**Kick-off: robot vacuum with a station that empties it**

We build for a large appliance maker that sells under its own label and reopens our price every year. It wants a vacuum that cleans a flat unattended for weeks. The works cost may be 240 euros a set, robot and station together, and must fall 3% a year after launch. Plan for 100,000 sets a year.

**The robot**
- Passes under furniture with 135 mm of clearance and through gaps of 340 mm. Weighs 5 kg at most.
- Maps rooms, in the dark too, and recognises small things left on the floor.
- Drives at 0.25 m/s or more, and cleans for 25 minutes at full suction.
- Stops at stairs. Driving forward, it notices a touch at floor level, at mid height and on its highest part.
- Holds 0.15 L of dust. The owner clears hair from the brush without tools.

**The station**
- Charges the robot and empties it without help, even if it arrives 8 mm off line to either side.
- Takes 2 L of dust before anyone touches it.
- With the robot parked and the lid shut, fits a niche 340 mm wide, 510 mm deep and 600 mm high, not counting the mains plug.
- Runs on 230 V and draws 1,250 W at most. The customer's stock mains lead ends in an IEC 60320 C17 connector.
- Double-insulated, to IEC 60335-2-2.

**Use:** dry indoor floors, hard and carpeted, with hair, fluff and grit.

**Our shop:** we mould plastics and assemble by hand. No moulding may be deeper than 400 mm along the press's opening stroke. Line staff change often, so leads must be hard to mix up.

# The design

**A low roof and a high eye**

Mapping in the dark calls for a scanning LiDAR, and it must look over the robot's own roof. The body can't be much thinner than 120 mm: air ducts fill the first 41 mm, and a 52 mm fan stands above them under the deck. A fixed turret 17 mm higher makes 137 mm, and the limit is 135. A camera aimed at the ceiling stays flush but is blind at night. So the scanner sinks into a column at the rear.

Two 13.6 mm links lift it, the first swinging 68 degrees: 2 × 13.6 × (1 − cos 68°) = 17 mm. About 200 g rides on them, which with the slide's friction I take as 2.5 N, so the crank needs at most 2 × 13.6 × sin 68° × 2.5 N = 63 N mm, and the small gear motor gives 110. At the top the links stand almost in line, so they need no brake. The carriage slides on two 4 mm steel rods. The whole lift can slip back 1.2 mm against a spring onto two switches, so a scanner that meets a shelf reports it.

**A wide brush**

The wheel modules leave about 113 mm between them, so the brush goes ahead of them. The front wall of its chamber then lies 147.5 mm ahead of the axle. Even a round body of the full 340 mm has a chord of only 169 mm there. A square nose on a round body takes a 238 mm roller inside a width of 306 mm. The price is that the nose's corners sweep a radius of 216 mm, so the robot must back out of tight corners. A strip of 34 mm along walls stays out of the brush's reach.

A 20 W brushed motor drives the roller at 5:1 through a toothed belt, for 1,400 rpm. The sole plate hooks at the front and latches behind, so it comes off by hand. The roller then shifts 5 mm sideways and comes out downward.

A sprung bar runs along the nose, 3 mm ahead of it, and presses a switch at each end. A square steel rod inside carries a knock in its middle out to both. The band above, 13 mm further back than the bar, moves 3 mm onto two more switches. Four infrared sensors watch for stairs. The front pair looks down 133 mm ahead of the axle, which is 0.4 s at full speed.

**Driving**

The steepest long climb is the station's 7 degree ramp. At 5 kg that takes 49 × sin 7° = 6 N. Two wheels of 38 mm radius at 0.2 N m give 10.5 N, and 32 N at the 0.6 N m limit, which is more than the tyres can grip.

Brushed motors serve the cost: brushless ones would need an inverter each. At 4.1 mN m and 75% efficiency they need 65.6:1, which is four stages of 13:37. Three stages would ask the motor for about 11 mN m. At 5,300 rpm the robot runs at 0.32 m/s. The last mesh carries 0.6 N m / 11.1 mm = 54 N. On the 3 mm face of the other stages that is about 90 MPa in an acetal tooth, well past its yield of about 65. On 6.6 mm it is about 41.

Each gearbox swings about its motor's shaft, on a 60 mm arm. A 34 N spring acting 20 mm above the pivot presses the tyre down with 11 N. The wheel drops 25 mm, and a vane reports it at 60 × sin 19° = 19.5 mm. Half the robot's weight on one wheel, the drive force and the last mesh at its limit together put less than 100 N on the outer 685 bearing, which is rated for several hundred.

**Dust out through the belly**

Air goes from brush to funnel, cyclone bin, pleated filter and a 170 W fan, then over the vision module's heat sink and out at the sides. To empty the bin, the station sucks through a port in the underside. Suction alone could pull the bin's door open, but only as far as the flow allows, just where clumps of hair need the full mouth. So a lever in the station pushes the door's tail up. The door's spring gives about 4 N at 9 mm from the hinge. The lever acts about 11 mm from the hinge and 62 mm from its own shaft: 4 × 9 / 11 × 62 = 0.2 N m. That is all the gear motor's rated torque, with 0.5 for short peaks.

A flat base would meet the robot with a step as high as the duct. The ramp starts 1 mm above the floor and has risen to 17 mm at the middle of the port, which leaves room for the duct. Flared guides catch the tyres, and chocks 1 mm high keep the robot parked.

**Fitting the niche**

The bag stands over the 1,200 W fan, so air drops straight through a filter into it. Side by side they would need a cross duct and a wider housing. The tower is 186 mm deep. With its front level with that of the post that carries it, behind the robot, it would make the set 513 mm deep. It therefore juts 57 mm forward of the post, over the robot's tail, and the raised scanner clears it by about 3 mm.

From plinth to top the tower would be a moulding 503 mm deep. I split it at a floor piece, which leaves a shell 360 mm deep.

**Making it**

At this volume nearly everything is injection moulded, with 2.5 mm walls, half to one degree of draft and bosses for thread-forming screws. PC-ABS takes the knocks in chassis, bumper and sole plate, ABS makes the covers, glass-filled nylon holds the gears, and flame-retardant grades sit by the mains and hold the cells. The chassis, which forms the battery's bay, is still a plain grade and must change to such a one before release. One pinion serves both wheels and the lift, one gear cover and one encoder board fit either side, and five support rollers share a tool. Brush core and riser are sawn from extruded tube. Motors, fans, scanner, cameras, cells and sensors are bought.

Each motor and most sensors of the robot have their own keyed sockets on the main board. In robot and station, plugs of one kind are to differ in colour, each matched by its socket; the model doesn't set these colours yet. The scanner's leads hang in a loop for its 17 mm of travel. The station's mains leads are double-insulated, because the exhaust filter's slot opens onto them.

Wheel modules, brush head, lift and deck are built apart. The chassis takes wheels, brush head, bin seat, nose, lift, column, fan and main board, then the deck closes it. Side plates, battery, roller, sole plate and bin follow. The station is built upward from the ramp, and its leads are plugged through an opening in front. For service, the top lid lifts off its magnets to free the bin, two screws open the battery hatch, and the duct's cover unscrews from below.

**Against the brief**

The model doesn't yet have the changes to the front that this list calls for before release.

- Under furniture: met, 120 mm with the scanner down. It can't scan there, so how well it finds its way by wheel encoders, depth camera and range sensors is to be tested.
- Gaps: met, 306 mm.
- Robot's mass: 4.4 kg estimated, to be weighed.
- Mapping, recognising objects, stopping at stairs, charging and emptying: to be tested.
- Speed: met, 0.32 m/s.
- Running time: 12 × 3.6 V × 2.6 Ah = 112 Wh against about 210 W is 32 minutes on new cells, to be tested.
- Touch: missed in part. Walls and legs press the bar, and high overhangs press the band or the raised scanner. But the front is fixed below about 20 mm, between about 27 and 73 mm and between 115 and 120 mm above the floor, and so is the sloping hood on either side of the band. Whatever meets those first isn't felt. Before release the bar must reach lower, the hood must float and press switches as the bar does, and the band must extend in front of the chin and the lid's edge, both set back to let it move. To be worked out are the hood's guides, for it is screwed to the brush housing and carries the bar, the room behind the chin for its sensor, and a joint between band and lid that grit can't jam. How low the bar can hang before it catches on carpet and on the ramp is to be tested. The scanner's slide gives at an estimated 5 N when greased, to be tested.
- Robot's dust: met by volume. The room round the cyclone, 3,175 mm² × 49 mm, and the chute hold 0.17 L when full to the cyclone's rim. How well the bin still separates dust by then is to be tested.
- Brush without tools: met.
- Station's dust: met, a 2.5 L bag. How far the tub's flat walls bow when the inlet blocks is to be tested.
- Docking error: met, the guides catch 10 mm a side. Whether the tyres grip on the chocks is to be tested.
- Niche: met, 306 wide, 460 deep and 544 high.
- Supply: met only if the fan keeps to its rated power. 1,200 W for the fan and 50 W of charge would make 1,250 W before the charger's losses, so the controller pauses the charge while emptying. Lever motor, beacon and lamp then add only 2 + 0.3 + 0.1 = 2.4 W to the fan's 1,200. That leaves 4% for the fan motor's tolerance and the charger's idle losses, so the motor's specification must cap its input, and the whole draw is to be measured. The inlet is a C18, which takes the C17 lead.
- Safety standard: to be tested, once the chassis is of a flame-retardant grade.
- Moulding depth: met, 360 mm.
- Leads: not met until plugs and sockets get their colours. The keys stop a plug from going in reversed, but sensors of one kind have like plugs, so by the keys alone their leads could be swapped. The colours are to tell them apart. No kind has more than six, the range sensors and the switches, so six colours do. Any switches added for the floating hood need further colours. A test at the end of the line must catch a lead that is swapped all the same.
- Weeks unattended, on hard floors and carpet: to be tested, for hair on the brush, fluff and grit in the bin's filter, and the drag on carpet of the sole plate, which runs 3 mm above the floor.
- Cost: not costed. Brushed drives, shared gears and sawn tubes serve it. A priced parts list must show whether the set keeps to 240 euros, and where the 3% a year can come from.

design.py (build123d, millimetres) builds the pieces and their assembly, and ends with product, the parts list, where each made piece names the folder of its shop programs. Its other words: bodies: what moves as one, the first standing still; joins: how the copies of a body hold; joints: a tree, each at 0 in the pose drawn; after: joints that move first; lifts_off: kept on by its weight, or free to be pulled out; stops: copies that meet at the end of a range; loops: pins that close a linkage; couples: gears, screws, belts and cables; followers: pushed along until they touch; springs: their two ends; cables: drawn only; order: each copy with the way it comes from, and how far; show: about six seconds of the product at work; comes_out: pulls right out; bends: pressed aside as the other moves; in_place: wound, tied or threaded where it sits; yearly: how many are made in a year; spec: the ratings, loads, sizes and flows of such a product; turn: leaves its place by turning; drives: what moves each axis; tools: tool points with their payload. Part 1 of 5:

FILE: design.py
"""Robot vacuum with a rising LiDAR, parked on the ramp of its emptying station."""
import math
from functools import cache

from build123d import *


# The robot's pieces are drawn in its own frame: origin on the ground under the round body, nose toward -y.
# ---------------------------------------------------------------- moulding and fastening
WALL, RIB = 2.5, 1.5
DRAFT, RIB_DRAFT, CORE_DRAFT = 1.0, 0.5, 0.6
SHUT_DRAFT = 4  # of edges along which the halves of a mould shut on each other
ROOT_R, RIB_ROOT_R = 1, 0.6  # inside corners of walls and of ribs
LIP_R = 0.3  # on the rims of windows that meet the skin at a slant
PRESS = 0.03  # interference a side of knurled pins, flatted shafts and bearings in plastic
RUN = 0.1  # running clearance a side on steel pins
SCREW = dict(boss=3.2, pilot=1.15, clear=1.6, depth=8.5)  # radii and hole depth for a 2.9 thread-forming screw
SMALL = dict(boss=2.5, pilot=0.85, clear=1.25, depth=6.5)  # the same for a 2.2 screw
M25_CLEAR, SUNK_HEAD_R = 1.35, 2.8
PANE, LEDGE, PANE_GAP = 1.2, 1.3, 0.1  # panes lie in rebates

# ---------------------------------------------------------------- round body
BODY_R, FLAT_R = 142.5, 125.5
BELLY_Z, CHAMFER_Z, SEAM_Z, DECK_Z, TOP_Z = 10.5, 25.5, 73.5, 115.3, 120
FLOOR_Z, CEILING_Z = BELLY_Z + WALL, DECK_Z - WALL
FOOT_Z = FLOOR_Z + WALL  # top of the wells that sink the screws in the underside
SHELL_END_Y, BUMPER_END_Y, BUMPER_TRAVEL = -36.8, -41, 3
LID_R, LID_FLAT_R, LID_WALL = 140, 124.5, 2.5
COLUMN, COLUMN_R, COLUMN_TOP_Z, COLUMN_EAR_Z = (0, 120), 46.8, 119, 66
COLUMN_ARC_Y = 129  # the column runs down to the chamfer only behind this line
TRAY_FRONT_Y, TRAY_X = -92, 143
SIDE_HOLES, SIDE_HOLE_R = [(72, 106.5), (-17.5, 106.5)], 1.5
SIDE_WINDOW = (46, 71, 49, 71.3)  # y, y, z, z
REAR_WINDOW = (-34, 34, 55, 77)  # x, x, z, z
SLOT = [(-58, 109), (-115.5, 109), (-114, 99), (-62, 99)]  # y, z
SIDE_EYE = [(-100.5, 95), (-113.5, 95), (-111, 76), (-104, 76)]  # y, z
CAMERA_SLOT = [(-31, 109), (31, 109), (27, 99), (-27, 99)]  # x, z
CENTRE_EYE = [(-11, 93), (11, 93), (8.5, 78.5), (-8.5, 78.5)]  # x, z
CENTRE_BEZEL = [(-15.5, 95), (15.5, 95), (11.5, 75.5), (-11.5, 75.5)]  # x, z
CHIN_WINDOW = (-21.5, 21.5, 59, 71)  # x, x, z, z
CHIN_R, CHIN_TOP_Z, CHIN_FOOT_Z, CHIN_LEAN, CHIN_ANGLE = 141, 72.8, 52, 18.5, 47
SHELF_Z, SHELF, SHELF_R, SHELF_Y = 110.4, 2.1, 126, -104  # the bumper's guide shelf
# ribs of the right half, as x, x, y, y
TALL_RIBS, TALL_RIB_Z = [(60, 140, 95, 95), (52, 52, 112, 140), (76, 76, 95, 140), (100, 140, 70, 70)], 50
LOW_RIBS, LOW_RIB_Z = [(13, 13, 112, 122), (34, 34, 112, 140), (60, 80, 22, 22), (53, 53, -80, -5), (53, 80, -1, -1), (14, 14, 10, 38)], 24
DECK_RIBS, DECK_RIB_Z = [(84, 84, -70, 120), (121, 121, -30, 35), *[(84, 140, y, y) for y in (-30, 3, 35, 66)], (50, 84, 66, 66), (56, 84, -30, -30)], 106

# ---------------------------------------------------------------- hood and side plates: circles as y, z, radius
REAR, APEX, NOSE = (10, 38, 29), (-41, 81, 20), (-129, 35, 23.5)
HOOD_X, PLATE_X, PLATE_BEVEL = 146, 152, 4.5
ARCH_R, ARCH_X = 36, 130
REAR_DISC_R, NOSE_DISC_R, APEX_RECESS_R, DISC = 20.7, 14, 13.5, 2
DISC_LEG, DISC_CATCH, DISC_LEG_INSET, BARB = (5, 1.2), 5.6, 3, 0.5  # the discs' snap legs: width and thickness, length to the barb
HOOD_CUT = (28.8, 165.3)  # y and radius of the arc round the chin
BAR_Y, BAR_Z, BRACKET_X, BRACKET_Z = (-155.3, -150), (20, 27), 122, (16.5, 30)
# the front bar floats on two springs and works a switch at each end
BAR_TRAVEL, BAR_WALL, BAR_GUIDE, BAR_SPRING, BAR_SWITCH = 2, 2.1, (139, -144.5), (123.3, 22.2), (-140.8, 31)
STIFFENER, STIFFENER_X = 3, 120
CORNER_ROLLER, CORNER_ROLLER_R, CORNER_ROLLER_Z = (148, -150.5), 5, (20.5, 25.5)
SOLE_X, SOLE_Z, SOLE_END_Y = 140.3, 3, -66  # its rear slope ends in a land
SOLE = [(-64, 10.4), (-81, SOLE_Z), (-138, SOLE_Z), (-149.5, 14.5), (-149.6, 16.5)]  # underside, y and z
# the sole plate hooks over a peg on each cheek and swings up until two latches catch in the floor
SOLE_PEG, SOLE_HOOK_X, SOLE_SWING = (-141, 17.5), (128.7, 134.7), 11
LATCH_X, LATCH_Y, LATCH_Z, LATCH, LATCH_BARB, LATCH_TAPER = (73, 83), (-85.5, -79.3), (6, 21), 1.2, 0.7, 3
MOUTH_Y, COMB_PITCH, COMB_TOOTH = (-135.5, -103), 16, (2, 3)
ROLLER_R, ROLLER_WIDTH = 5, 8
GATE_RING, GATE_SINK = (1.9, 3.5), 0.6  # the groove in the rollers' end faces that sinks the gate's vestige
REAR_ROLLER, MID_ROLLER, FRONT_ROLLER = (0, 118), (64, -54), (133, -136)  # x

# ---------------------------------------------------------------- wheel modules, all but the tyres
WHEEL_R, WHEEL_X, HUB_R, LUGS = 38, (108.5, 127.5), 33.5, 20
MODULE, PINION_TEETH, GEAR_TEETH, SHIFT, BACKLASH = 0.6, 13, 37, 0.3, 0.1
CENTRES = MODULE * (PINION_TEETH + GEAR_TEETH) / 2
STAGE = GEAR_TEETH / PINION_TEETH
FACE, LEVEL = 3, 3.4  # face width, and the step from one stage to the next
PINION_WIDTH, OUTPUT_FACE = 4.2, 6.6
GEAR_DISH, GEAR_DISH_DEPTH, GEAR_GATE_R = (5.2, 8.6), 1.3, 6.8  # the dish in the cluster gears' backs, in which they are gated
AXLE, PIVOT = (0, WHEEL_R), (-4 * CENTRES, WHEEL_R)  # y, z
CLUSTERS = [(PIVOT[0] + k * CENTRES, WHEEL_R) for k in (1, 2, 3)]
BOARD_X, DUST_WALL_X, SPLIT_X, MODULE_X = 58, 82, 107.5, 131
CASE_X, CASE_WALL, GEARS_X, COVER_X = 85, 1.8, 87.1, 104.5
DROP, BUMP, WELL_RISE = 24.5, 3, 2.5  # the well's roof clears the tyre by 2 at the bump stop
VANE_R, VANE_ANGLES = 30, (-5, 19)  # it leaves the light barrier at 19.5 of drop; the ramp's lip asks for 10
MOTOR_TAB_R, MOTOR_TAB, TAB_HOLE_R = 12.5, (0.5, 1.8), 1
SPRING_X, SPRING_EAR, SPRING_ANCHOR, SPRING_PEG_R = 96, (-60, 58), (-12, 64), SMALL["boss"]
ANCHOR_X = SPRING_X + 4.3
MOTOR_SCREWS = [(PIVOT[0], WHEEL_R + k * 12.5) for k in (1, -1)]
COVER_SCREWS = [(-38, WHEEL_R - 16.5), (10.5, WHEEL_R - 12.5), (10.5, WHEEL_R + 12.5)]
MODULE_SCREWS = [(37.5, 68), (-25.5, 82), (-78.3, 22)]
ENCODER_SCREWS = [(-26, WHEEL_R + k * 15) for k in (1, -1)]
WHEEL_BOARD_HOLES = [(WHEEL_R - z, y - PIVOT[0]) for y, z in ENCODER_SCREWS]
MODULE_FEET, LID_FOOT = [(76.3, 12), (76.3, -44)], (136.7, -54)
WHEEL_OPENING = (81.2, 131.9, -75.5, 45.5)
AXLE_X, FLAT_X, CLIP_X, AXLE_FLAT = (86.8, 126), 112, 124.1, 1.7
HUB_WEB = CLIP_X - WHEEL_X[0] - 0.1
JOURNAL_R, BEARING_WIDTH, COLLAR_R, GROOVE_R, GROOVE = 5.006 / 2, 5, 3, 1.6, 0.7  # seats of 685 bearings, and a DIN 6799 groove
STUB_R, STUB_X = 2.45, 110  # beyond its seat the axle is relieved, so the outer bearing slips on that far

# ---------------------------------------------------------------- brush head
BRUSH, BRUSH_R, BRUSH_X, CORE_R, CORE_WALL = (-120, 23), 23.6, 119, 16, 3  # the pile sweeps the floor
TUNNEL_R, TUNNEL_X, CHEEK, CHEEK_Z, PULLEY_SEAT = 25, 126, 2, 10, 1.5
BRUSH_MOTOR, BELT_X, BELT_PITCH, PULLEY_TEETH, MOTOR_TEETH = (-92, 56), (130, 136), 2, 50, 10
PULLEY_R, MOTOR_PULLEY_R = (teeth * BELT_PITCH / math.tau - 0.25 for teeth in (PULLEY_TEETH, MOTOR_TEETH))
BRUSH_MOTOR_SCREWS = [(BRUSH_MOTOR[0] + k * 6.5, BRUSH_MOTOR[1] - k * 5.5) for k in (1, -1)]
CHEEK_SCREWS, CHEEK_CORE = [(BRUSH[0], 52.5), (-90.5, BRUSH[1])], (-91.2, 16.6)
NOSE_SCREW, NOSE_BOSS_X, REAR_BOSS_X = (-135, 43), 143, 139
HEXAGON = 8
HEAD_SCREWS, HOOD_SCREW, CHIN_SCREW = [(60, -87), (108, -87)], (105, BRUSH[0]), (40, -104)
HOOD_SEAT_Z, SKIRT_Z, SKIRT_TONGUE = 52.7, 18.3, 2

# ---------------------------------------------------------------- air path
BIN, BIN_R, BIN_Z, BIN_TOP_Z = (0, -35), 49, 45, 110
BIN_LEAD_IN = (1.8, 17)  # depth and angle of the cone that squeezes the lid's O-ring on its way in (ISO 3601-2)
CYCLONE, CYCLONE_R, CYCLONE_TOP_Z, OUTLET_R = (10, -35), 31.5, 96, 10.5
INLET_R, INLET_ANGLES, SCOOP_SLOPE = (20, 31.3), (225, 315), 34
GRILLE_R, GRILLE_SLOTS = 17.8, 18
CHUTE, CHUTE_Z = (-43, -26.5, -50, -20), 16
PORT = (-47, -23, -56, 3)
DOOR_X, DOOR_HINGE, DOOR_Z, DOOR, DOOR_PEG, DOOR_SWING = -35, (-14, 16), 12.5, 2.2, (-37.5, -5), 28
DUST_SENSOR, BEAM_Z = (39.1, -87), 36.3  # the beam crosses the funnel
BIN_SENSOR, BIN_MAGNET = (-55.7, 0.5), (-44.5, 0.5)
BIN_RESTS, FILTER_Z, LID_RING = [(40, -18), (-5, 6), (-14, -76)], 49, (90, 2)  # the O-ring's bore and cord
DUCT_Z, SEAT_Z = 40, 41
FUNNEL = [(-34, -97), (34, -97), (34, -48), (-14, -48), (-14, -58), (-34, -82)]
FUNNEL_SCREW, SEAT_POST = (47, -87), (21, 20)
FAN, FAN_R, FAN_Z, FAN_LENGTH = (55, 21.5), 25, 58, 52
# the exhaust runs between this wall, the bin's well and the deck to the heat sink, and leaves at the side plates' apexes
EXHAUST_WALL = [(77, 33), (93, 22), (93, -40), (71, -79), (71, -98), (49, -114)]
EXHAUST_Z, EXHAUST_LIP_Z, EXHAUST_SHEET, EXHAUST_SCREWS = 85, 100, 1.8, [(90, 37), (87, -66)]

# ---------------------------------------------------------------- LiDAR lift, all but cap and pillars
CAP_R, CAP_Z, PILLAR_R, PILLAR_ANGLES = 42, 111, 35.8, (270, 30, 150)
LINK, CRANK_SWING, CRANK = 13.6, 68, (COLUMN[1], 65.8)
STROKE = 2 * LINK * (1 - math.cos(math.radians(CRANK_SWING)))
WRIST = (CRANK[0], CRANK[1] + 2 * LINK - STROKE)
CRANK_POSE = 16
KNEE = (CRANK[0] - LINK * math.sin(math.radians(CRANK_SWING - CRANK_POSE)), CRANK[1] + LINK * math.cos(math.radians(CRANK_SWING - CRANK_POSE)))
RISE = 2 * KNEE[1] - CRANK[1] - WRIST[1]
LINK_WIDTH, WRIST_LUG = 3.6, 4
LINKS_X, WRIST_LUGS_X = (0.2, -PINION_WIDTH - 0.2 - LINK_WIDTH), (4, -PINION_WIDTH - 4 - WRIST_LUG)  # either side of the crank
FRAME_Z, CARRIAGE_Z, CARRIAGE_R = 58, 80, 41
BUSH_Z, BUSH_TOP_Z, BUSH_LAND = 72, 96, 3
GUIDE_ROD, ROD_LENGTH = (35.5, 110), 55
SLIDE_POSTS, SLIDE_TOP_Z = [(22, 99), (-22, 99), (0, 80), (24, 139)], 62  # the frame slides on these, between nylon washers in silicone grease
LIFT_MOTOR = (-5.5, CRANK[0] + CENTRES, CRANK[1])
GEAR_MOTOR_EARS = [(-9.5, k * 9.5) for k in (1, -1)]  # from the gear motor's face
SCANNER_SCREWS, SCANNER_LEAD = (26, (30, 150, 210, 330)), (0, 97)
COLUMN_SCREW, REAR_SENSOR = (52, 100), (0, 145)
KNOCK_SWITCH, KNOCK_PEG, KNOCK_TRAVEL, KNOCK_SPRING_Y = (16, 81), (9, 106), 1.2, 95

# ---------------------------------------------------------------- electrics
BAY, BAY_R, ROOF_Z = (-62.5, 62.5, 39.5, 111), 5, 55.5
LEAD_WAY, LEAD_WAY_RISE = (-56.5, 62, 51, 66), 2.5  # a channel in the roof for the pack's plus lead
CELL_PITCH, CELL_LENGTH, CELL_R, PACK, TAB, PROTECTION_X = 19.6, 65, 9.2, (0, 75.2, 33.2), 0.3, -59.3
CELL_SEAT_R, HOLDER_WALL, HOLDER_DEPTH, STRIP, PACK_LEAD_X, TAP_Z = 9.25, 1.15, 10, CELL_PITCH + 10, 56.4, 14.6
BATTERY_SOCKET, SOCKET_EARS = (PROTECTION_X, PACK[1]), [(PROTECTION_X, PACK[1] + k * 10) for k in (1, -1)]
HATCH, HATCH_SCREW, PAD, PAD_SIZE, PAD_SHEET = 2, (69.5, 76), (73, 42), (12, 16), 0.5
HATCH_PLAY, HATCH_CLEAR = 0.5, 1.8  # room round the hatch's ears, and the radius of its holes (ISO 273 coarse): the screws' distance scatters by 0.5
MAIN_BOARD, BOARD_WING, MAIN_BOARD_Z, LAMINATE = (-100, 22, 17, 71), (82, 50), 84, 1.6
MAIN_POSTS = [(-66, 30), (-17, 28), (-91, 56), (74, 60), (12, 55), (-52, 54)]
MAIN_SOCKETS = {  # each lead has a keyed socket of its own
    "left wheel": (-83, 22), "vision": (-31, 22), "brush": (-6, 22), "right wheel": (10, 22), "charge": (-81, 66), "battery": (-66, 66), "fan": (-39, 66),
    "scanner": (-26, 66), "lift": (-12.5, 66), "fan speed": (-1, 67), "left knock": (6, 67), "right knock": (27, 67), "rear range": (35, 67), "right wall": (43, 67),
    "right rear cliff": (51, 67), "dust emitter": (27, 57.5), "right bar": (34, 54), "right bumper": (41, 54), "right eye": (49, 54), "right front cliff": (57, 54),
    "left front cliff": (-96, 30), "left eye": (-96, 38), "left wall": (-96, 46), "left rear cliff": (-96, 64), "left bumper": (-70, 21), "chin range": (-61, 21),
    "dust receiver": (-52, 21), "bin": (-43, 21), "keys": (-55, 28), "left bar": (-45, 28)}
WHEEL_SOCKET = (0, -13.5)
SHELL_SCREWS, SHELL_BOSS_Z = [(90, 80), (70, -10), (45, -74)], 101
MAIN_SWITCH, MAIN_SWITCH_Z, SWITCH_BODY, SWITCH_PANEL = (0, 22), 16, (19, 12.7), 1.5
FRONT_CLIFF_X, REAR_CLIFF_ANGLE, REAR_CLIFF_R, REAR_CLIFF_Z = 138, 25, 131, 24  # the front pair sits on the ends of the sole's pegs
KEYS, KEY_LEAD_SLOT = (-30, 30, -116, -98), (-60, -76)
EYE_ANGLE, EYE_POST_R, EYE_Z = 40, 118, 94  # both lenses look through the wide end of the side eye
WALL_SENSOR_ANGLE, WALL_POST_R, WALL_SENSOR_Z = 24.5, 122, 64
CHIN_SENSOR, CHIN_SENSOR_Z = (0, -118), 60
SINK, SINK_Z, SINK_BASE, SINK_POST = (-44, 44, -124, -88), 96, 2, (38, -114)
FINS, FIN_HEIGHT = [(-90, 82), (-95.3, 82), (-105, 82), (-113, 62)], 18  # y and length
CAMERA_SCREW, VISION_SCREW = (22, -119.5), (22, -100)
BUMPER_GUIDE, BUMPER_GUIDE_Z, BUMPER_SPRING, BUMPER_SEAT_Y, BUMPER_SWITCH = (60, -113), 104, (42, 105.5), -89, (60, -96)
LID_MAGNETS, MAGNET_SEAT_R = [(100, -45), (70, 90)], 3.05

# ---------------------------------------------------------------- station, drawn on the floor
RAMP_ANGLE, RAMP_Z, PLINTH_Z = 7, 20.5, 41
DOCKED = Pos(0, 0, RAMP_Z) * Rot(RAMP_ANGLE, 0, 0)
RAMP = [(140, -148, 18), (152.5, -40, 200), (152.5, 95, 60), (84, 185, 60), (84, 302, 18)]  # right half
TOWER, TOWER_R, TOWER_Z, TOWER_TOP_Z, TOWER_WALL = (-77.5, 77.5, 112, 298), 20, 179, 544, 2.6  # depth
SHELL_Z, TOWER_DECK_Z, RECESS_Z, TUB_RIM_Z = 184, 534.8, 537.3, 538.6
POST, POST_R = (-77, 77, 169, 297.5), 12
LIGHT = (-1.8, 1.8, 481, 508)
# the station's inside
DUCT = [(-52, -60), (-18, -60), (-18, 175), (17, 240), (17, 290), (-17, 290), (-17, 250), (-52, 185)]
DUCT_SCREWS, DUCT_EAR_Z = [(-59, -45), (-11, -45), (-59, 60), (-11, 75), (-59, 165), (-11, 150), (-24, 275), (24, 275)], 3.6
STATION_PORT, CURB, DUCT_FLOOR = (-48, -22, -56.5, 2.5), 6.2, 2
SEAL, LID_SEAL = 6, 4  # the square sections of the foam at port and riser, and at the lid
CHOCK, CHOCK_R = 1, 8  # the ridges that keep the parked wheels from rolling down; they meet the tyres at 12 degrees
GUIDE_X, GUIDE_Y, GUIDE_FLARE = WHEEL_X[1] + 0.75, (-70, -22, 45), 10  # the wheel guides: mouth, throat and end
TREAD_Y, TREAD = range(-102, -17, 6), 0.7  # ribs at half the pitch of the tyres' teeth
RAIL, RAIL_X, RAIL_Y = 2, 9, -100  # the rear roller's rail: height, half width and front end
LEVER, LEVER_TIP, LEVER_X, LEVER_SWING, LEVER_MOTOR_X = (55, 13), (-7, 24.5), -31.6, 11, -15.5
RISER, RISER_R, RISER_WALL, RISER_Z, ELBOW_Z, SPIGOT_R = (0, 273), 15, 1.5, PLINTH_Z + 4.4, 495, 13.5
BIG_FAN, BIG_FAN_R, BIG_FAN_LENGTH, FAN_HOUSING_R = (0, 188), 58, 104, 66
FAN_RING, FAN_RING_FREE = 8.5, 12
BIG_FAN_Z = TOWER_Z + TOWER_WALL + FAN_RING
FAN_HOUSING_Z = BIG_FAN_Z + BIG_FAN_LENGTH + FAN_RING + WALL
TUB_Z = FAN_HOUSING_Z + 2
TUB, TUB_R = (-69, 69, 130, 254), 16
POST_SCREWS, FLOOR_SCREWS, FLOOR_SEAT_Z = [(67, 205), (42, 287)], [(61, 183), (63, 283)], 112
DECK_SCREWS = [(40, 124), (50, 262)]
LID_HINGE, LID_LUG_X, LID_SWING, LID_SWITCH = (278, 541), 69, 105, (-34, 264)
LID_TAIL, LID_WELL_Z, LID_CATCH, LID_CATCH_Z = 13.6, 526, (24, 122.8), 539.4
STATION_BOARD, STATION_BOARD_Z = (-55, 45, 186, 232), 54
STATION_POSTS = [(x, y) for x in (-50, 40) for y in (191, 227)]
STATION_SOCKETS = {"inlet": (-38, 220), "charger in": (-38, 209), "fan": (-38, 197.5), "charger out": (27, 227), "lid": (2, 227.5), "lamp": (12, 227.5),
                   "contacts": (39, 216), "lever": (24, 191), "bag": (-6, 227.5), "beacon": (41, 200)}
CHARGER, CHARGER_SCREW, INLET, INLET_CUT = (0, 244), 52, (-38, 80), (27.5, 31)
LEAD_HOLE, FLOOR_LEAD_HOLE, FAN_LEAD_ANGLE = (65, 222), (-36, 268), 114
SERVICE_HOLE, SERVICE_SCREW, SERVICE_Y, BEACON_Z = (-47, 47, 58, 108), (52, 83), 167.5, 80
EXHAUST_FILTER, EXHAUST_FILTER_Z, BAG_SWITCH = (-72, 77, 189.5, 250.5), 155, (-26, 473)

SIDE, FRONT = Plane.YZ, Plane.XZ  # sketches in y, z at a level of x; sketches in x, z at a level of -y
FAR = 700
SIDES = (1, -1)


# ================================================================ sketches
def pair(*spots):
    """Each spot on the right, then its twin on the left."""
    return [(s * x, *rest) for x, *rest in spots for s in SIDES]


def polar(radius, angle, at=(0, 0)):
    return at[0] + radius * math.cos(math.radians(angle)), at[1] + radius * math.sin(math.radians(angle))


def disc(radius, *spots):
    return Sketch([Pos(*spot[:2]) * Face(Wire.make_circle(radius)) for spot in spots or [(0, 0)]])


def polygon(points, radius=0):
    """Corners as (x, y) or (x, y, radius)."""
    if sum(a[0] * b[1] - a[1] * b[0] for a, b in zip(points, [*points[1:], points[0]])) < 0:
        points = points[::-1]
    face = Face(Wire.make_polygon([p[:2] for p in points]))
    for p in points:
        if r := p[2] if len(p) > 2 else radius:
            face = face.fillet_2d(r, [face.vertices().sort_by_distance((*p[:2], 0))[0]])
    return Sketch([face])


def rect(x0, x1, y0, y1, radius=0, grow=0):
    (x0, x1), (y0, y1) = sorted((x0, x1)), sorted((y0, y1))
    return polygon([(x0 - grow, y0 - grow), (x1 + grow, y0 - grow), (x1 + grow, y1 + grow), (x0 - grow, y1 + grow)], radius and radius + grow)


def plate(width, length, *spots, radius=0):
    return Sketch([rect(x - width / 2, x + width / 2, y - length / 2, y + length / 2, radius).face() for x, y in spots or [(0, 0)]])


def ribs(lines):
    """Ribs along lines of the right half, with their twins on the left."""
    strips = [rect(s * x0, s * x1, y0, y1, grow=RIB / 2 - 0.1) for x0, x1, y0, y1 in lines for s in SIDES]
    return sum(strips[1:], strips[0])


def ring(inner, outer, *spots):
    return disc(outer, *spots) - disc(inner, *spots)


def sector(inner, outer, start, end, at=(0, 0)):
    arcs = [Edge.make_three_point_arc(*(polar(r, a, at) for a in (start, (start + end) / 2, end))) for r in (inner, outer)]
    return Sketch([Face(Wire([*arcs, *(Edge.make_line(polar(inner, a, at), polar(outer, a, at)) for a in (start, end))]))])


def hull(*circles, grow=0):
    """The outline of a belt round circles (x, y, radius) that are listed counterclockwise."""
    runs = list(zip(circles, [*circles[1:], circles[0]]))
    ways = [math.degrees(math.atan2(b[1] - a[1], b[0] - a[0]) - math.acos((a[2] - b[2]) / math.dist(a[:2], b[:2]))) for a, b in runs]
    edges = []
    for k, (a, b) in enumerate(runs):
        turn = (ways[k] - ways[k - 1]) % 360
        edges.append(Edge.make_three_point_arc(*(polar(a[2] + grow, ways[k - 1] + turn * f, a) for f in (0, 0.5, 1))))
        edges.append(Edge.make_line(polar(a[2] + grow, ways[k], a), polar(b[2] + grow, ways[k], b)))
    return Sketch([Face(Wire(edges))])


def grown(sketch, by):
    return Sketch([Face(sketch.face().outer_wire().offset_2d(by))])


def hexagon(flats):
    return polygon([polar(flats / math.sqrt(3), 60 * k) for k in range(6)])


def flatted(radius, flat):
    """A shaft's section with a flat toward +y."""
    return disc(radius) & rect(-FAR, FAR, -FAR, flat)


def gear(teeth, shift, at=(0, 0), phase=90):
    """Involute spur gear, 20 degrees, with a tooth pointing along phase."""
    pitch, pressure = MODULE * teeth / 2, math.radians(20)
    base, tip, root = pitch * math.cos(pressure), pitch + MODULE * (1 + shift), pitch - MODULE * (1.25 - shift)
    involute = lambda a: math.tan(a) - a
    thickness = MODULE * (math.pi / 2 + 2 * shift * math.tan(pressure)) - BACKLASH / 2
    half = lambda r: math.degrees(thickness / (2 * pitch) + involute(pressure) - involute(math.acos(min(base / r, 1))))
    foot, edges = max(base, root), []
    for k in range(teeth):
        angle = phase + 360 * k / teeth
        point = lambda r, side, turn=0: polar(r, angle + turn + side * half(r), at)
        for side in SIDES:
            edges.append(Edge.make_three_point_arc(*(point(r, side) for r in (foot, (foot + tip) / 2, tip))))
            if foot > root:
                edges.append(Edge.make_line(point(root, side), point(foot, side)))
        edges += [Edge.make_line(point(tip, -1), point(tip, 1)), Edge.make_line(point(root, 1), point(root, -1, 360 / teeth))]
    return Sketch([Face(Wire(edges))])


# ================================================================ features
def prism(sketch, start, end, draft=0, on=Plane.XY):
    """The sketch at level start, extruded to level end and narrowing on its way by the draft."""
    base, way, solids = on.offset(start), on.z_dir * math.copysign(1, end - start), []
    for face in sketch.faces():
        solid = Solid.extrude(base * face, way * abs(end - start))
        if draft:
            sides = [f for f in solid.faces() if abs(f.normal_at().dot(way)) < 0.5]
            solid = solid.draft(sides, Plane(base.origin, z_dir=way), draft)
        solids.append(solid)
    return Part(solids)


def turned(profile, *spots, on=Plane.XY):
    """A profile of (radius, level) revolved about each spot."""
    solid = Solid.revolve(Plane.XZ * polygon(profile).face(), 360, Axis.Z)
    solid = solid.rotate(Axis.Z, 100)
    return Part([(on.location * Pos(*spot[:2])) * solid for spot in spots or [(0, 0)]])


def pad(sketch, start, end, draft=0, on=Plane.XY):
    add(prism(sketch, start, end, draft, on))


def pocket(sketch, start, end, draft=0, on=Plane.XY):
    add(prism(sketch, start, end, draft, on), mode=Mode.SUBTRACT)


def cut(*bodies):
    add([solid for body in bodies for solid in body.solids()], mode=Mode.SUBTRACT)


def layer(start, end, on=Plane.XY):
    return prism(disc(FAR), start, end, on=on)


def rooted(body, ground, radius=ROOT_R):
    """The body with a fillet all round where it leaves the ground."""
    joined = ground + body
    return joined.fillet(radius, new_edges(ground, body, combined=joined)) - ground


def rounded(body, way, radius=ROOT_R):
    """The body with the edges of its last face along way rounded; as a pocket, it leaves fillets round its floor."""
    return body.fillet(radius, body.faces().sort_by(way)[-1].edges())


def lean(height, angle=DRAFT):
    return abs(height) * math.tan(math.radians(angle))


def bores(spots, radius, mouth, end, on=Plane.XY, lead=0.3, taper=0.0):
    """Holes with a lead-in at the mouth; a tapered one has its size halfway down."""
    way, half = math.copysign(1, end - mouth), lean(end - mouth, taper) / 2
    cut(turned([(0, mouth), (radius + half + lead, mouth), (radius + half, mouth + way * lead), (radius - half, end), (0, end)], *spots, on=on))


def pilots(spots, mouth, end, size=SCREW, on=Plane.XY):
    """Holes for thread-forming screws."""
    bores(spots, size["pilot"], mouth, end, on, taper=CORE_DRAFT)


def bosses(spots, root, tip, size=SCREW, on=Plane.XY):
    """Screw bosses with their pilot holes."""
    pad(disc(size["boss"], *spots), tip, root, -RIB_DRAFT, on)
    pilots(spots, tip, tip + math.copysign(size["depth"], root - tip), size, on)


def posts(spots, back, tip, size=SCREW):
    """Tall screw bosses, cored out from the back of the wall that they stand on."""
    way = math.copysign(1, tip - back)
    neck = tip - way * (size["depth"] + 1.5)
    pad(disc(4.2, *spots), neck + way * 0.5, back + way, -RIB_DRAFT)
    bosses(spots, neck, tip, size)
    pocket(disc(2.6, *spots), neck - way * 1.3, back - way * 8, -RIB_DRAFT)


def wells(spots, mouth, seat, on=Plane.XY, root=1):
    """Counterbored screw towers whose end bears on the mating boss at level seat."""
    way = math.copysign(1, seat - mouth)
    pad(disc(5, *spots), seat, mouth + way * root, -RIB_DRAFT, on)
    pocket(disc(3.3, *spots), seat - way * WALL, mouth - way * 2, -RIB_DRAFT, on)
    pocket(disc(SCREW["clear"], *spots), seat - way * 3, seat, on=on)


def recesses(spots, clear=SCREW["clear"]):
    """Wells in the robot's underside that sink the heads of screws."""
    pad(disc(4.6, *spots), BELLY_Z + 1, FOOT_Z, DRAFT)
    pocket(disc(3.1, *spots), BELLY_Z, FOOT_Z - WALL, DRAFT)
    pocket(disc(clear, *spots), BELLY_Z, FOOT_Z)


def switch_pegs(spot):
    return disc(0.95, *[(x + k, y) for x, y in pair(spot) for k in (-3.25, 3.25)])


def handed(shape, side):
    return shape if side > 0 else shape.mirror(Plane.YZ)


def window(outline, skin, start, end, on):
    """The rebate for a pane, and the opening inside its ledge."""
    pocket(grown(outline, -LEDGE), start, end, on=on)
    cut(prism(outline, start, end, on=on) - skin(PANE))


def slanted_window(piece, outline, skin, start, end, on):
    """A window whose walls meet the skin at a slant, with the edges of rim and ledge rounded."""
    window(outline, skin, start, end, on)
    for inset, opening in ((0, outline), (PANE, grown(outline, -LEDGE))):
        body, tool = skin(inset), prism(opening, start, end, on=on)
        lips = [edge @ 0.5 for edge in new_edges(body, tool, combined=body - tool)]
        fillet([edge for edge in piece.edges() if any(edge.distance_to(lip) < 0.001 for lip in lips)], LIP_R)


def pane(outline, skin, start, end, on):
    add(skin(0) - skin(PANE))
    add(prism(grown(outline, -PANE_GAP), start, end, on=on), mode=Mode.INTERSECT)


# ================================================================ the robot's skin
def lower_skin(inset=0.0):
    """The lower shell with its chamfer; inset gives the room behind it."""
    knee, top = BODY_R - lean(SEAM_Z - CHAMFER_Z), SEAM_Z + bool(inset)
    return turned([(0, BELLY_Z + inset), (FLAT_R - 0.4 * inset, BELLY_Z + inset), (knee - inset + lean(0.45 * inset), CHAMFER_Z + 0.45 * inset),
                   (BODY_R - inset + lean(top - SEAM_Z), top), (0, top)])


def column_foot(inset=0.0):
    return turned([(0, BELLY_Z + inset), (22 - 0.3 * inset, BELLY_Z + inset), (COLUMN_R - 1.95 * inset, CHAMFER_Z), (0, CHAMFER_Z)], COLUMN)


def tray(inset=0.0):
    """The flat front of the chassis, under the hood."""
    half = [(TRAY_X - 7 - inset, 10 - inset), (TRAY_X - 7 - inset, -38 - inset / 2), (TRAY_X - inset, -45 - inset / 2), (TRAY_X - inset, TRAY_FRONT_Y - inset)]
    return prism(polygon(half + [(-x, y) for x, y in half[::-1]]), CHAMFER_Z, BELLY_Z + inset, DRAFT)


def tray_room():
    """Its rear face leans, for it crosses the wheels' openings."""
    return tray(WALL) & ahead(10 - WALL, CHAMFER_Z, BELLY_Z, -SHUT_DRAFT)


def upper_skin(inset=0.0):
    return prism(disc(BODY_R - inset + lean(2)).rotate(Axis.Z, 100), SEAM_Z - 2, DECK_Z + 2, DRAFT)


def column_skin(inset=0.0):
    return prism(disc(COLUMN_R - inset + lean(2, RIB_DRAFT)).rotate(Axis.Z, 270).translate((*COLUMN, 0)), CHAMFER_Z - 2, TOP_Z + 2, RIB_DRAFT)


def chin_skin(inset=0.0):
    foot = CHIN_FOOT_Z + inset
    return turned([(0, foot), (CHIN_R - inset - lean(CHIN_TOP_Z - foot, CHIN_LEAN), foot), (CHIN_R - inset, CHIN_TOP_Z), (0, CHIN_TOP_Z)])


def ahead(y, level, toward, draft=RIB_DRAFT):
    """All that lies ahead of y, up to a face that leans back by the draft on its way from level toward the other."""
    return prism(rect(-FAR, FAR, -FAR, y), level, toward, -draft)


def side_outline(grow=0.0):
    return hull(REAR, APEX, NOSE, grow=grow)


def hood_profile(inset=0.0):
    """Apex, slope and nose; under its widest line the nose drops straight to the front bar."""
    front = NOSE[0] - NOSE[2] + inset
    return side_outline(-inset) + polygon([(front, NOSE[1]), (front - lean(NOSE[1]), 0), (0, 0), (0, NOSE[1])])


def chassis_ahead():
    """The round wall's ends lean back, behind the side plates."""
    return ahead(SHELL_END_Y, CHAMFER_Z, SEAM_Z + 5, SHUT_DRAFT)


def chassis_notch():
    return prism(disc(COLUMN_R + 0.2, COLUMN), CHAMFER_Z, SEAM_Z + 5, -RIB_DRAFT)


def clean_channel(grow=0.0):
    return hull((*CYCLONE, 12), (*FAN, OUTLET_R), grow=grow)


def rear_cliffs(radius):
    return pair(polar(radius, REAR_CLIFF_ANGLE))


def roller_lugs(spot, way):
    """Two streamlined fins under the floor, tailing off along way."""
    x, y = spot
    fin = prism(polygon([(y - way * 4.5, BELLY_Z + 1), (y - way * 3.2, 2, 2), (y + way * 3.5, 2, 2), (y + way * 17, BELLY_Z + 1)]), x - 8, x + 8, on=SIDE)
    add(fin & prism(plate(2.8, 60, *[(x + k * (ROLLER_WIDTH / 2 + 1.6), y) for k in SIDES]), BELLY_Z + 2, 0, DRAFT))
    pocket(disc(1 - PRESS, (y, ROLLER_R)), x - 8, x + 8, on=SIDE)


def wheel_openings():
    x0, x1, y0, y1 = WHEEL_OPENING
    right = rect(x0, x1, y0, y1) + rect(x0, x1 + 2.4, 10, y1)
    return prism(right + right.mirror(Plane.YZ), 0, CHAMFER_Z + 2, DRAFT)


def hatch_ears(grow=0.0):
    return hull(*[(*spot, 4.8) for spot in pair(HATCH_SCREW)], grow=grow)


def pack_ribs():
    """Ribs in the bay that bear on the cell holders."""
    x, y = 2.5 * CELL_PITCH + CELL_SEAT_R + HOLDER_WALL + 0.15, CELL_LENGTH / 2 + TAB + 1.4
    sides = [rect(s * x, s * (BAY[1] + 1), PACK[1] + k * (y - 6), PACK[1] + k * (y - 8)) for s in SIDES for k in SIDES]
    ends = [rect(s * 30, s * 32, PACK[1] + k * y, PACK[1] + k * (y + 2.6)) for s in SIDES for k in SIDES]
    return Sketch([strip.face() for strip in sides + ends])


def make_chassis():
    with BuildPart() as chassis:
        add(lower_skin() - chassis_ahead() - prism(rect(-FAR, FAR, -FAR, SHELL_END_Y), 0, CHAMFER_Z))
        add([tray(), column_foot()])
        # wheel arches, which rise from the round wall to the side plates
        flare = turned([(0, ARCH_X), (ARCH_R, ARCH_X), (ARCH_R - 0.1, ARCH_X + 3.5), (REAR[2] + 0.3, HOOD_X - 4.5), (0, HOOD_X - 4.5)], REAR, on=SIDE)
        arch = flare + prism(side_outline(), HOOD_X, ARCH_X, -DRAFT, SIDE) - prism(side_outline(-WALL), HOOD_X + 1, ARCH_X - 1, DRAFT, SIDE)
        arch &= prism(rect(0, FAR, BELLY_Z, SEAM_Z), 0, FAR, on=SIDE)
        add([handed(arch, side) for side in SIDES])
        cut(lower_skin(WALL), tray_room(), column_foot(WALL))
        cut(chassis_notch())
        for side in SIDES:
            window(rect(*SIDE_WINDOW, 3), lower_skin, side * 110, side * 150, SIDE)
            pocket(disc(5.6, REAR), side * 135, side * 150, on=SIDE)
        # openings for the wheels and the cliff sensors
        cut(wheel_openings())
        pocket(rect(-FAR, FAR, -FAR, TRAY_FRONT_Y + 0.3), 0, CHAMFER_Z + 1)
        for angle in (REAR_CLIFF_ANGLE, 180 - REAR_CLIFF_ANGLE):
            pocket(plate(8, 18, (REAR_CLIFF_R, 0), radius=2).rotate(Axis.Z, angle), BELLY_Z, CHAMFER_Z, DRAFT)
        for lines, top in ((TALL_RIBS, TALL_RIB_Z), (LOW_RIBS, LOW_RIB_Z)):
            add(prism(ribs(lines) - clean_channel(1), top, BELLY_Z, -RIB_DRAFT) & lower_skin(1.2))
        # rests 1 under the lift's frame, which take a hand's weight on the LiDAR
        pad(plate(1.3, 12, *[(x + LINK_WIDTH / 2, CRANK[0] - 2) for x in LINKS_X]), FRAME_Z - 1, BELLY_Z + 1, -RIB_DRAFT)
        pad(disc(2.2, *pair((GUIDE_ROD[0], GUIDE_ROD[1] - 1))), ROOF_Z - 1, FRAME_Z - 1)
        # battery bay, ducts and the collar round the emptying port
        floor = layer(0, FLOOR_Z)
        add(rooted(prism(rect(*BAY, BAY_R, 2), BELLY_Z + 1.5, ROOF_Z, RIB_DRAFT), floor))
        pad(rect(*LEAD_WAY, 1, 2), ROOF_Z - 1, ROOF_Z + LEAD_WAY_RISE, DRAFT)
        cut(rounded(prism(rect(*BAY, BAY_R), BELLY_Z - 1, ROOF_Z - 2, RIB_DRAFT), Axis.Z))
        pocket(rect(*LEAD_WAY, 1), ROOF_Z - 3, ROOF_Z - 2 + LEAD_WAY_RISE, DRAFT)
        pad(pack_ribs(), ROOF_Z - 1, BELLY_Z + HATCH, CORE_DRAFT)
        add(rooted(prism(clean_channel(WALL) - clean_channel(), BELLY_Z + 1, DUCT_Z, RIB_DRAFT), floor))
        add(rooted(prism(rect(*PORT, 2, WALL), BELLY_Z + 1, DUCT_Z, RIB_DRAFT), floor))
        pocket(rect(*PORT, 2), BELLY_Z + 1, DUCT_Z, -RIB_DRAFT)
        wells(pair(*SHELL_SCREWS), BELLY_Z, SHELL_BOSS_Z)
        posts(MAIN_POSTS[:4], BELLY_Z, MAIN_BOARD_Z)
        posts([SEAT_POST], BELLY_Z, SEAT_Z)
        posts(MAIN_POSTS[4:], ROOF_Z - 2 + LEAD_WAY_RISE, MAIN_BOARD_Z)
        bosses(pair(COLUMN_SCREW), ROOF_Z - 1, COLUMN_EAR_Z)
        pad(disc(5.5, SLIDE_POSTS[3]), ROOF_Z, BELLY_Z, -RIB_DRAFT)
        pocket(disc(3.6, SLIDE_POSTS[3]), ROOF_Z - WALL, 0, -RIB_DRAFT)
        add(column_foot() + lower_skin() + prism(disc(FAR), CHAMFER_Z, TOP_Z) + prism(rect(-FAR, FAR, -FAR, 100), 0, TOP_Z), mode=Mode.INTERSECT)
        pad(disc(4, *SLIDE_POSTS), ROOF_Z - 1, FRAME_Z - 1)
        bosses(SLIDE_POSTS, ROOF_Z - 1, SLIDE_TOP_Z + 0.2, SMALL)
        bosses(SOCKET_EARS, ROOF_Z - 1, ROOF_Z + 7, SMALL)
        pad(plate(5.6, 1.8, (0, knock_spring_ends()[1][1] + 1)), ROOF_Z - 1, SLIDE_TOP_Z, RIB_DRAFT)
        pad(switch_pegs(KNOCK_SWITCH) + disc(2, *pair(KNOCK_PEG)), ROOF_Z - 1, ROOF_Z + 5)
        pad(hatch_ears(HATCH_PLAY + 1.6) - rect(*BAY, BAY_R, 1), BELLY_Z + 1, BELLY_Z + 2 * HATCH + 0.3)
        pad(disc(6.2 + HATCH_PLAY, *pair(HATCH_SCREW)), BELLY_Z + 3, FOOT_Z + 1.8, DRAFT)
        pad(disc(SCREW["boss"], *pair(HATCH_SCREW)), FOOT_Z + 10, FOOT_Z, -RIB_DRAFT)
        pocket(hatch_ears(HATCH_PLAY), BELLY_Z, BELLY_Z + HATCH)
        pocket(disc(4.6 + HATCH_PLAY, *pair(HATCH_SCREW)), BELLY_Z + 1, FOOT_Z, DRAFT)
        pilots(pair(HATCH_SCREW), FOOT_Z, FOOT_Z + SCREW["depth"])
        recesses(pair(*MODULE_FEET, LID_FOOT))
        # the main switch lies in a well
        pad(plate(27, 21, MAIN_SWITCH, radius=3), BELLY_Z + 1, MAIN_SWITCH_Z + SWITCH_PANEL, DRAFT)
        pocket(plate(23, 17, MAIN_SWITCH, radius=1), BELLY_Z, MAIN_SWITCH_Z, DRAFT)
        pocket(plate(*(size + 0.2 for size in SWITCH_BODY), MAIN_SWITCH), MAIN_SWITCH_Z, MAIN_SWITCH_Z + SWITCH_PANEL)
        bosses(rear_cliffs(REAR_CLIFF_R - 10), BELLY_Z + 1, REAR_CLIFF_Z + 8, SMALL)
        # holes in the floor: port, pad tabs, the sole's latches, screws; the battery's plug passes the bay's roof
        pocket(rect(*PORT, 2), BELLY_Z, FLOOR_Z)
        pocket(plate(5, 1, *[(x, y + k * (PAD_SIZE[1] + 1.5) / 2) for x, y in pair(PAD) for k in SIDES]), BELLY_Z, FLOOR_Z)
        for side in SIDES:
            pocket(rect(side * (LATCH_X[0] - 0.3), side * (LATCH_X[1] + 0.3), LATCH_Y[0] - 0.5, LATCH_Y[1] + 0.1), BELLY_Z, FLOOR_Z)
        pocket(disc(SCREW["clear"], *pair(*HEAD_SCREWS)), BELLY_Z, FLOOR_Z)
        pocket(plate(5.2, 11.2, BATTERY_SOCKET), ROOF_Z - 3, ROOF_Z)
        for spot, way in ((REAR_ROLLER, 1), *((spot, -1) for spot in pair(MID_ROLLER))):
            roller_lugs(spot, way)
    return chassis.part


def bin_floor(grow=0.0):
    return disc(BIN_R + grow, BIN) + rect(*PORT, 2, 3 + grow)


def shell_ahead():
    return ahead(SHELL_END_Y, SEAM_Z - 1, CEILING_Z + 5)


def exhaust_outline():
    return polygon([FAN, *EXHAUST_WALL, (46, -110), (46, -70), (40, -35), (42, 2)])


def make_upper_shell():
    with BuildPart() as shell:
        add(turned([(0, SEAM_Z), (BODY_R, SEAM_Z), (BODY_R - lean(DECK_Z - SEAM_Z), DECK_Z, 0.8), (0, DECK_Z)]))
        # the strip that carries the hood's line on over the side plates
        strip = prism(side_outline(), HOOD_X, ARCH_X, -DRAFT, SIDE) - prism(side_outline(-WALL), HOOD_X + 1, ARCH_X - 1, DRAFT, SIDE)
        strip &= prism(rect(-FAR, FAR, SEAM_Z, FAR), 0, FAR, on=SIDE)
        add([handed(strip, side) for side in SIDES])
        cut(upper_skin(WALL) & prism(disc(FAR), 0, CEILING_Z))
        cut(shell_ahead() - prism(disc(BODY_R - 6.5), CEILING_Z, TOP_Z))
        add(prism(ribs(DECK_RIBS) - grown(exhaust_outline(), 0.4), DECK_RIB_Z, CEILING_Z + 1, -RIB_DRAFT) & upper_skin(1.2))
        cut(column_skin(-0.3))
        pocket(bin_floor(1.5), CEILING_Z - 1, TOP_Z)
        # finger notches under the lid's rim, and two small holes a side
        pocket(sector(137, 145, 50, 65) + sector(137, 145, 115, 130), TOP_Z, DECK_Z - 1.1)
        for side in SIDES:
            pocket(disc(SIDE_HOLE_R, *SIDE_HOLES), side * 115, side * 150, on=SIDE)
        pad(disc(4.8, *pair(*LID_MAGNETS)), CEILING_Z + 1, CEILING_Z - 1.5)
        bores(pair(*LID_MAGNETS), MAGNET_SEAT_R, DECK_Z, DECK_Z - 2)
        bosses(pair(*SHELL_SCREWS), CEILING_Z + 1, SHELL_BOSS_Z)
        bosses(pair(BUMPER_GUIDE), CEILING_Z + 1, BUMPER_GUIDE_Z, SMALL)
        posts(pair(polar(EYE_POST_R, EYE_ANGLE - 90)), DECK_Z, EYE_Z, SMALL)
        posts(pair(polar(WALL_POST_R, WALL_SENSOR_ANGLE)), DECK_Z, WALL_SENSOR_Z, SMALL)
        posts(EXHAUST_SCREWS, DECK_Z, EXHAUST_Z + EXHAUST_SHEET)
        pad(sector(FAN_R + 0.3, FAN_R + 2, -100, 15, FAN) + sector(FAN_R + 0.3, FAN_R + 2, 35, 200, FAN), CEILING_Z + 1, CEILING_Z - 7, RIB_DRAFT)
        pocket(plate(14, 5, KEY_LEAD_SLOT, radius=1), CEILING_Z, DECK_Z)
        # seats of the bumper's springs and pegs for its switches
        pad(plate(9, 2, *pair((BUMPER_SPRING[0], BUMPER_SEAT_Y + 1))), CEILING_Z + 1, BUMPER_SPRING[1] - 4, RIB_DRAFT)
        pad(disc(2.2, *pair(BUMPER_SPRING)), -BUMPER_SEAT_Y - 1, -BUMPER_SEAT_Y + 2.5, DRAFT, FRONT)
        pad(switch_pegs(BUMPER_SWITCH), CEILING_Z + 1, CEILING_Z - 5)
    return shell.part


def column_front():
    return prism(rect(-FAR, FAR, -FAR, COLUMN_ARC_Y), COLUMN_EAR_Z, 0, -SHUT_DRAFT)


def make_column():
    with BuildPart() as column:
        add(column_skin() & prism(disc(FAR), CHAMFER_Z + 0.2, COLUMN_TOP_Z))
        pad(hull(*[(*spot, 5) for spot in pair(COLUMN_SCREW)]) - rect(-36, 36, 0, FAR), COLUMN_EAR_Z, COLUMN_EAR_Z + WALL)
        cut(column_skin(2.4), column_front())
        pocket(disc(SCREW["clear"], *pair(COLUMN_SCREW)), COLUMN_EAR_Z, COLUMN_EAR_Z + WALL)
        slanted_window(column, rect(*REAR_WINDOW, 5), column_skin, -135, -170, FRONT)
    return column.part


def make_top_lid():
    rim, under = DECK_Z + 0.2, TOP_Z - LID_WALL
    with BuildPart() as lid:
        add(turned([(0, TOP_Z), (LID_FLAT_R, TOP_Z), (LID_R - 0.1, TOP_Z - 0.7, 1.2), (LID_R, rim), (LID_R - 2, rim), (LID_R - 2.2, under - 0.6), (LID_FLAT_R, under), (0, under)]))
        pad(ring(BIN_R - 0.6, BIN_R + 1.2, BIN), under + 1, CEILING_Z + 0.4, RIB_DRAFT)
        pad(disc(4.5, *pair(*LID_MAGNETS)), under + 0.5, DECK_Z)
        bores(pair(*LID_MAGNETS), MAGNET_SEAT_R, DECK_Z, DECK_Z + 2)
        pocket(disc(COLUMN_R - 0.3, COLUMN), DECK_Z, TOP_Z + 1)
    return lid.part


def bumper_behind():
    return prism(rect(-FAR, FAR, BUMPER_END_Y, FAR), SEAM_Z - 1, TOP_Z, -RIB_DRAFT)

def make_bumper():
    top, skin = DECK_Z - 0.3, BODY_R - lean(DECK_Z - SEAM_Z)
    guides = Sketch([hull((x, y, 2.8), (x, y - BUMPER_TRAVEL, 2.8)).face() for x, y in pair(BUMPER_GUIDE)])
    with BuildPart() as bumper:
        add(upper_skin() & prism(disc(FAR), SEAM_Z, top))
        cut(upper_skin(2 * PANE) & prism(disc(FAR), 0, SHELF_Z))
        pocket(disc(skin - 2.2), SHELF_Z + SHELF, TOP_Z, -DRAFT)
        pocket(disc(SHELF_R) & rect(-FAR, FAR, SHELF_Y, FAR), SHELF_Z - 1, TOP_Z)
        cut(bumper_behind())
        for side in SIDES:
            slanted_window(bumper, polygon(SLOT, 1.8), upper_skin, side * 70, side * 150, SIDE)
            slanted_window(bumper, polygon(SIDE_EYE, 1.8), upper_skin, side * 70, side * 150, SIDE)
        window(polygon(CAMERA_SLOT, 2), upper_skin, 130, 150, FRONT)
        window(polygon(CENTRE_EYE, 2), upper_skin, 130, 150, FRONT)
        cut(prism(polygon(CENTRE_BEZEL, 3), 130, 150, on=FRONT) - upper_skin(0.7))
        # noses that press the switches' levers 1.5 near their middles, guide sleeves and spring seats
        pad(disc(1.5, *[(x + 2, SHELF_Y - 0.4) for x, _ in pair(BUMPER_SWITCH)]), SHELF_Z, SHELF_Z + SHELF)
        pad(Sketch([grown(Sketch([face]), 1.8).face() for face in guides.faces()]), SHELF_Z + 1, BUMPER_GUIDE_Z + 0.2, RIB_DRAFT)
        pocket(guides, SHELF_Z + SHELF, BUMPER_GUIDE_Z, -RIB_DRAFT)
        pad(plate(9, 2, *pair((BUMPER_SPRING[0], SHELF_Y - 1))), SHELF_Z + 1, BUMPER_SPRING[1] - 4, RIB_DRAFT)
        pad(disc(2.2, *pair(BUMPER_SPRING)), -SHELF_Y + 1, -SHELF_Y - 2.5, DRAFT, FRONT)
    return bumper.part


def make_chin():
    with BuildPart() as chin:
        add(chin_skin())
        add(prism(sector(60, CHIN_R - 0.4, 270 - CHIN_ANGLE, 270 + CHIN_ANGLE) & rect(-FAR, FAR, -FAR, -99), CHIN_TOP_Z, 0, RIB_DRAFT), mode=Mode.INTERSECT)
        cut(chin_skin(2 * PANE))
        # the wings end just under the hood
        for side in SIDES:
            cut(prism(hood_profile(4), side * 48, side * 150, on=SIDE))
        window(rect(*CHIN_WINDOW, 1.6), chin_skin, 128, 150, FRONT)
        posts(pair(SINK_POST), CHIN_FOOT_Z, SINK_Z)
        bosses([CHIN_SENSOR], CHIN_FOOT_Z + 1, CHIN_SENSOR_Z, SMALL)
        pocket(disc(SCREW["clear"], *pair(CHIN_SCREW)), CHIN_FOOT_Z, CHIN_FOOT_Z + 3)
    return chin.part


def hood_cutout():
    return disc(BODY_R + 0.8).rotate(Axis.Z, 100) & disc(HOOD_CUT[1], (0, HOOD_CUT[0]))


def make_hood():
    with BuildPart() as hood:
        pad((hood_profile() - hood_profile(WALL)) & rect(-FAR, SHELL_END_Y - 0.2, BAR_Z[1] + 0.2, FAR), -HOOD_X, HOOD_X, on=SIDE)
        under = prism(hood_profile(1), -HOOD_X, HOOD_X, on=SIDE)
        for spot, tip in ((HOOD_SCREW, HOOD_SEAT_Z), (BAR_GUIDE, BAR_Z[1] + 0.1)):
            add(prism(disc(SCREW["boss"], *pair(spot)), tip, TOP_Z, -RIB_DRAFT) & under)
        pilots(pair(HOOD_SCREW), HOOD_SEAT_Z, HOOD_SEAT_Z + SCREW["depth"])
        bosses(pair(BAR_GUIDE), BAR_Z[1] + 1, BAR_Z[1] - WALL - 0.1, SMALL)  # the front bar slides on these
        pocket(hood_cutout(), 0, TOP_Z)
        # the front bar's brackets reach up into the nose
        for side in SIDES:
            pocket(rect(side * (BRACKET_X - 0.2), side * FAR, -FAR, -149.6), 0, BRACKET_Z[1] + 0.2)
    return hood.part


def roller_slot():
    """Open to the front and the side; under the guide's plate, to the back as well."""
    (x, y), reach, low = CORNER_ROLLER, CORNER_ROLLER_R + 0.6, CORNER_ROLLER_Z[0] - 0.3
    slot = disc(reach, CORNER_ROLLER) + rect(x - reach, FAR, -FAR, y) + rect(x, FAR, -FAR, y + 6)
    return prism(slot, low, CORNER_ROLLER_Z[1] + 0.3) + prism(rect(x - reach, FAR, -FAR, y + 6), low, BAR_Z[1] - WALL)


def make_front_bar():
    x, y = CORNER_ROLLER
    (front, back), (low, high) = BAR_Y, BAR_Z
    inner, slot_x, under = front + BAR_WALL, x - CORNER_ROLLER_R - 0.6, high - WALL
    bracket = polygon([(BRACKET_X, front - 0.3), (x + 3.5, front - 0.3, 3), (x + 3.5, -146), (slot_x, -146), (slot_x, back), (BRACKET_X, back)])
    # the plate with the guide's slot, and the nose that presses the switch's lever
    gx, gy = BAR_GUIDE
    guide = rect(gx - 4.6, HOOD_X - 0.2, back - 1, gy + 4.4, 1) + rect(TUNNEL_X + CHEEK + 1.2, gx, back - 1, BAR_SWITCH[0] - 7.2)
    with BuildPart() as bar:
        pad(rect(-BRACKET_X - 1, BRACKET_X + 1, front, back), low, high, DRAFT)
        fillet(bar.edges().filter_by(Axis.X).group_by(Axis.Z)[-1].sort_by(Axis.Y)[0], 2)
        block = prism(bracket, low, BRACKET_Z[1], DRAFT) + prism(bracket, low, BRACKET_Z[0], DRAFT) + prism(guide, under, high)
        block -= prism(rect(0, HOOD_X + 0.2, back + 0.2, 0), high, FAR)
        block -= prism(polygon([(BRACKET_X - 1, high), (BRACKET_X, high), (BRACKET_X + 3, BRACKET_Z[1]), (BRACKET_X - 1, BRACKET_Z[1])]), 140, 160, on=FRONT)
        block -= roller_slot()
        block -= prism(hull((gx, gy, 2.65), (gx, gy - BAR_TRAVEL + 0.1, 2.65)), under, high)
        add([handed(block, side) for side in SIDES])
        # behind its front wall it is open, for the stiffener and the springs on their pegs
        pocket(rect(1.8 - slot_x, slot_x - 1.8, inner, 0), under, 0, -RIB_DRAFT)
        pocket(rect(1.8 - slot_x, slot_x - 1.8, inner - 0.8, 0), low - 0.5, 0, -RIB_DRAFT)  # room for the sole's lip as it is unhooked
        pad(disc(1.5, *pair(BAR_SPRING)), -inner + 0.5, -inner - 2.5, DRAFT, FRONT)
        pocket(disc(1 - PRESS, *pair(CORNER_ROLLER)), 0, BRACKET_Z[1])
    return bar.part


def make_bar_stiffener():
    """It carries a knock in the middle of the bar out to both switches."""
    with BuildPart() as stiffener:
        pad(plate(STIFFENER, STIFFENER), -STIFFENER_X, STIFFENER_X)
    return stiffener.part


def crowned_roller(radius, low, high):
    """Both end faces are grooved, so it goes in either way round."""
    add(turned([(1 + RUN, low), (radius - 0.2, low, 1), (radius, (low + high) / 2), (radius - 0.2, high, 1), (1 + RUN, high)]))
    pocket(ring(*GATE_RING), low, low + GATE_SINK, 10)
    pocket(ring(*GATE_RING), high, high - GATE_SINK, 10)


def make_corner_roller():
    with BuildPart() as roller:
        crowned_roller(CORNER_ROLLER_R, 0, CORNER_ROLLER_Z[1] - CORNER_ROLLER_Z[0])
    return roller.part


def make_support_roller():
    with BuildPart() as roller:
        crowned_roller(ROLLER_R, -ROLLER_WIDTH / 2, ROLLER_WIDTH / 2)
    return roller.part


def bar_notch():
    return prism(rect(-FAR, -145.6 + BAR_TRAVEL, BRACKET_Z[0] - 0.4, BRACKET_Z[1] + 0.4), HOOD_X, PLATE_X + 1, -SHUT_DRAFT, SIDE)


def make_side_plate(side=1):
    start, shoulder = HOOD_X + 0.2, PLATE_X - 3
    bevel = math.degrees(math.atan2(PLATE_BEVEL, 3))
    with BuildPart() as side_plate:
        pad(side_outline(-0.8), shoulder, start, -DRAFT, SIDE)
        pad(side_outline(-0.8), shoulder, PLATE_X, bevel, SIDE)
        pocket(side_outline(-2.8), start, shoulder - 1, DRAFT, SIDE)
        pocket(side_outline(-2.9), shoulder - 1, PLATE_X - 2, bevel, SIDE)
        if side > 0:  # the stop that keeps the brush pulley in
            pad(ring(3.4, 5.2, BRUSH), PLATE_X - 1, BELT_X[1] + 2, RIB_DRAFT, SIDE)
        # seats of the two discs with the catches for their legs, and the opening at the apex
        for centre, radius in ((REAR, REAR_DISC_R), (NOSE, NOSE_DISC_R)):
            pad(disc(radius + 1.6, centre), PLATE_X - 1, PLATE_X - DISC - 1.8, DRAFT, SIDE)
            bores([centre], radius, PLATE_X, PLATE_X - DISC, SIDE, 0.6)
            (width, thick), leg = DISC_LEG, radius - DISC_LEG_INSET
            pad(plate(1.4, width + 1, *[(centre[0] + k * (leg + 0.75), centre[1]) for k in SIDES]), PLATE_X - DISC - 1, PLATE_X - DISC - DISC_CATCH + 0.05, RIB_DRAFT, SIDE)
            pocket(plate(thick + 0.8, width + 0.4, *[(centre[0] + k * (leg - thick / 2 - 0.35), centre[1]) for k in SIDES]), PLATE_X - DISC, PLATE_X - DISC - 1.8, on=SIDE)
        pad(disc(APEX_RECESS_R, APEX), PLATE_X - 1, 143, 5, SIDE)
        cut(turned([(0, PLATE_X), (APEX_RECESS_R, PLATE_X), (11, PLATE_X - 2), (10.6, 141), (0, 141)], APEX, on=SIDE))
        wells([REAR], PLATE_X - DISC, REAR_BOSS_X, SIDE)
        wells([NOSE_SCREW], PLATE_X - DISC - 1.6, NOSE_BOSS_X, SIDE, 0)
        cut(bar_notch())
    return handed(side_plate.part, side)
